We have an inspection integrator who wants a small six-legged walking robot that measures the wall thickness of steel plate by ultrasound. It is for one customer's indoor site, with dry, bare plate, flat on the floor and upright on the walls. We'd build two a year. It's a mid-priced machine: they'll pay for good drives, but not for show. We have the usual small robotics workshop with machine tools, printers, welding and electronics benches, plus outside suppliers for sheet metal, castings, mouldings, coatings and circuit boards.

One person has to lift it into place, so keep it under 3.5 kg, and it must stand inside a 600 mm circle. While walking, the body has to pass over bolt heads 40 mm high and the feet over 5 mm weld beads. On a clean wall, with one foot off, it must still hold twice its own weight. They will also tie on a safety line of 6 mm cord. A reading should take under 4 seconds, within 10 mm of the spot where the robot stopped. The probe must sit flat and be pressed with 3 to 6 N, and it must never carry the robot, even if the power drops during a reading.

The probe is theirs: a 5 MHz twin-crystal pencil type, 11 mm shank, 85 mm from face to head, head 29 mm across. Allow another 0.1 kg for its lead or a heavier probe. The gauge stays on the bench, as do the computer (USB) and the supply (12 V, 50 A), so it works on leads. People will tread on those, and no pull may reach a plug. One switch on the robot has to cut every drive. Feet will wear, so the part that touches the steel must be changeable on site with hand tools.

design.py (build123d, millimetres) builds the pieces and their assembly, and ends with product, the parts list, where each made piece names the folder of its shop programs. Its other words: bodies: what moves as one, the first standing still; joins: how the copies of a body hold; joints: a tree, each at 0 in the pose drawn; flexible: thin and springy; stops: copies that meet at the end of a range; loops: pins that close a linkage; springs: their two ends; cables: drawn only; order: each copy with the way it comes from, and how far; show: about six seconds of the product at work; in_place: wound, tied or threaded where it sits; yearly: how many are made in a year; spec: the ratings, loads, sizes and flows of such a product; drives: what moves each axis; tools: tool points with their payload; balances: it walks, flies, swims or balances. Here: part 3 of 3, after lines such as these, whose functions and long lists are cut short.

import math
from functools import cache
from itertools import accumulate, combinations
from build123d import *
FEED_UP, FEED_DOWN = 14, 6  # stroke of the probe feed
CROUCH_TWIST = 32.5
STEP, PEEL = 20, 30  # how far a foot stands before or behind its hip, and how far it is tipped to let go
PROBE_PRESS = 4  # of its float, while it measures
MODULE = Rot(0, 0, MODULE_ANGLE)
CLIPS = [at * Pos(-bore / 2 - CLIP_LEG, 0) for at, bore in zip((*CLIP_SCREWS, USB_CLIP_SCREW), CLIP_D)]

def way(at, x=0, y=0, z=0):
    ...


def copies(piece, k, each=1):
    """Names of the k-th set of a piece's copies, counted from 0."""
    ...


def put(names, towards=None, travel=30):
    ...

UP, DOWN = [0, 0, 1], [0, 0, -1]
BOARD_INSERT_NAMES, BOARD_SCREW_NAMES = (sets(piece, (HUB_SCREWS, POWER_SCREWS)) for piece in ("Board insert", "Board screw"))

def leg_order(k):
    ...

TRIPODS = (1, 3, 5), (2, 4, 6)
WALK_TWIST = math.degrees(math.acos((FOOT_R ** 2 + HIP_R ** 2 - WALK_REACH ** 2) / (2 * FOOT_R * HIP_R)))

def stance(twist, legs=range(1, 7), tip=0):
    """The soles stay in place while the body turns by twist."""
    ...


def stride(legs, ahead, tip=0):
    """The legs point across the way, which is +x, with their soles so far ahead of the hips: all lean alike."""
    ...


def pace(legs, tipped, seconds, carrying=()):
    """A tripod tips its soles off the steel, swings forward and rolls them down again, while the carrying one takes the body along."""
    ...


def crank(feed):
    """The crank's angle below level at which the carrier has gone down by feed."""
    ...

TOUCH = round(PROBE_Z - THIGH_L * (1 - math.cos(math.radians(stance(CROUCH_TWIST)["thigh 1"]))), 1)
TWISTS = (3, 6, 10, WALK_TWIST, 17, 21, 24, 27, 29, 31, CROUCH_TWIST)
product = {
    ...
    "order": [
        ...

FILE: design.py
        {"group": "power", "steps": [put(["Switch holder-1"]), put(BOARD_INSERT_NAMES[1], UP, 55)]},
        put(["@power"], [0, 1, 0], 10), put(copies("Panel washer", 0, 2), [0, 1, 0], 10), put(copies("Panel screw", 0, 2), [0, 1, 0], 25),
        put(["Power board-1"], [0, 1, 0], 35), put(BOARD_SCREW_NAMES[1], UP, 55), put(["Switch housing-1", "Switch rocker-1"], UP, 25),
        {"group": "housing", "steps": [put(["Housing-1"]), put(copies("Rim insert", 0, 3), UP, 10)]},
        put(["@housing"], UP, 100), put(copies("Lug washer", 0, 6), UP, 10), put(copies("Inner spoke screw", 0, 6), UP, 20),
        {"group": "stage", "steps": [
            put(["Carrier-1"]), put(["Hole plug-1", *copies("Carrier insert", 0, 3)], UP, 20), put(["Carrier insert-4"], way(MODULE, -1), 10),
            put(["Probe holder-1"], UP, 10), put(copies("Holder screw", 0, 3), UP, 25), put(["Feed link-1"], UP, 15), put(["Pivot screw-2"], way(MODULE, -1), 15),
            put(["Probe-1", "Probe socket-1"], UP, 90), put(["Probe spring-1"], DOWN, 80), put(["Probe collar-1"], DOWN, 35), put(["Collar screw-1"], way(MODULE, 1), 20)]},
        put(["@stage"], UP, 75),
        {"group": "top", "steps": [
            put(["Housing top-1"]), put(["Guide rod-1"], DOWN, 15), put(copies("Ear insert", 0, 2), way(MODULE, -1), 10), put(BOARD_INSERT_NAMES[0], UP, 30), put(["Hub board-1"], UP, 50), put(BOARD_SCREW_NAMES[0], UP, 30),
            put(["Feed servo case-1", "Feed servo shaft-1"], UP, 45), {"put": copies("Ear screw", 0, 2), "path": [way(MODULE, -25), way(MODULE, z=60)]},
            put(["Feed crank-1"], way(MODULE, -1), 10), put(["Crank screw-1"], way(MODULE, -1), 10)]},
        put(["@top"], UP, 110), put(copies("Rim screw", 0, 3), UP, 40), put(["Pivot screw-1"], way(MODULE, -1), 15),
        *[step for k in range(6) for step in leg_order(k)],
        put(["USB plug-1", "Probe plug-1", "Supply coupling-1"], UP, 30), {"put": ["Plug tie-1", "Wire tie-1", "Frame tie-1"], "in_place": "tied"},
        *[step for k, (lead, washer, screw) in enumerate((
            ("Tether", "Clip washer-1", "Clip screw-1"), ("Probe", "Clip washer-2", "Clip screw-2"), ("USB", "USB clip washer-1", "USB clip screw-1"))) for step in (
            {"group": f"clip {k + 1}", "steps": [put([f"{lead} clip-1"]), {"put": [f"{lead} wrap-1"], "in_place": "wound"}]},
            *[put([name], way(CLIPS[k], z=1), 12) for name in (f"@clip {k + 1}", washer, screw)])]],
    "show": [
        {"move": {"feed crank": crank(-FEED_UP)}, "seconds": 0.25},
        *[{"move": stance(twist), "seconds": 0.08, "steady": True} for twist in TWISTS],
        {"move": {"feed crank": crank(TOUCH)}, "seconds": 0.3}, {"move": {"feed crank": crank(TOUCH + PROBE_PRESS), "probe float": PROBE_PRESS}, "seconds": 0.35},
        {"move": {"feed crank": crank(TOUCH), "probe float": 0}, "seconds": 0.2}, {"move": {"feed crank": crank(-FEED_UP)}, "seconds": 0.25},
        *[{"move": stance(twist), "seconds": 0.08, "steady": True} for twist in reversed(TWISTS) if WALK_TWIST <= twist < CROUCH_TWIST],
        *pace(TRIPODS[0], stance(WALK_TWIST, TRIPODS[0], PEEL), 0.52),
        *pace(TRIPODS[1], stance(WALK_TWIST, TRIPODS[1], PEEL), 0.44, TRIPODS[0]),
        *pace(TRIPODS[0], stride(TRIPODS[0], -STEP, PEEL), 0.32, TRIPODS[1]),
        {"move": stride(TRIPODS[0], STEP, PEEL) | stride(TRIPODS[1], -STEP, PEEL), "seconds": 0.4}],
    "spec": {
        "grams": 3300,
        "volts": 12, "watts": 510,  # for a moment, with all drives at stall
        # A foot pulled off the steel, two servos at stall, and the probe pushed home by hand
        "loads": [{"on": "Foot magnet-1", "newtons": 88, "way": DOWN}, {"joint": "hip 1", "newton_metres": 4.1}, {"joint": "thigh 1", "newton_metres": 4.1},
                  {"on": "Probe-1", "newtons": 18, "way": UP}]},
}
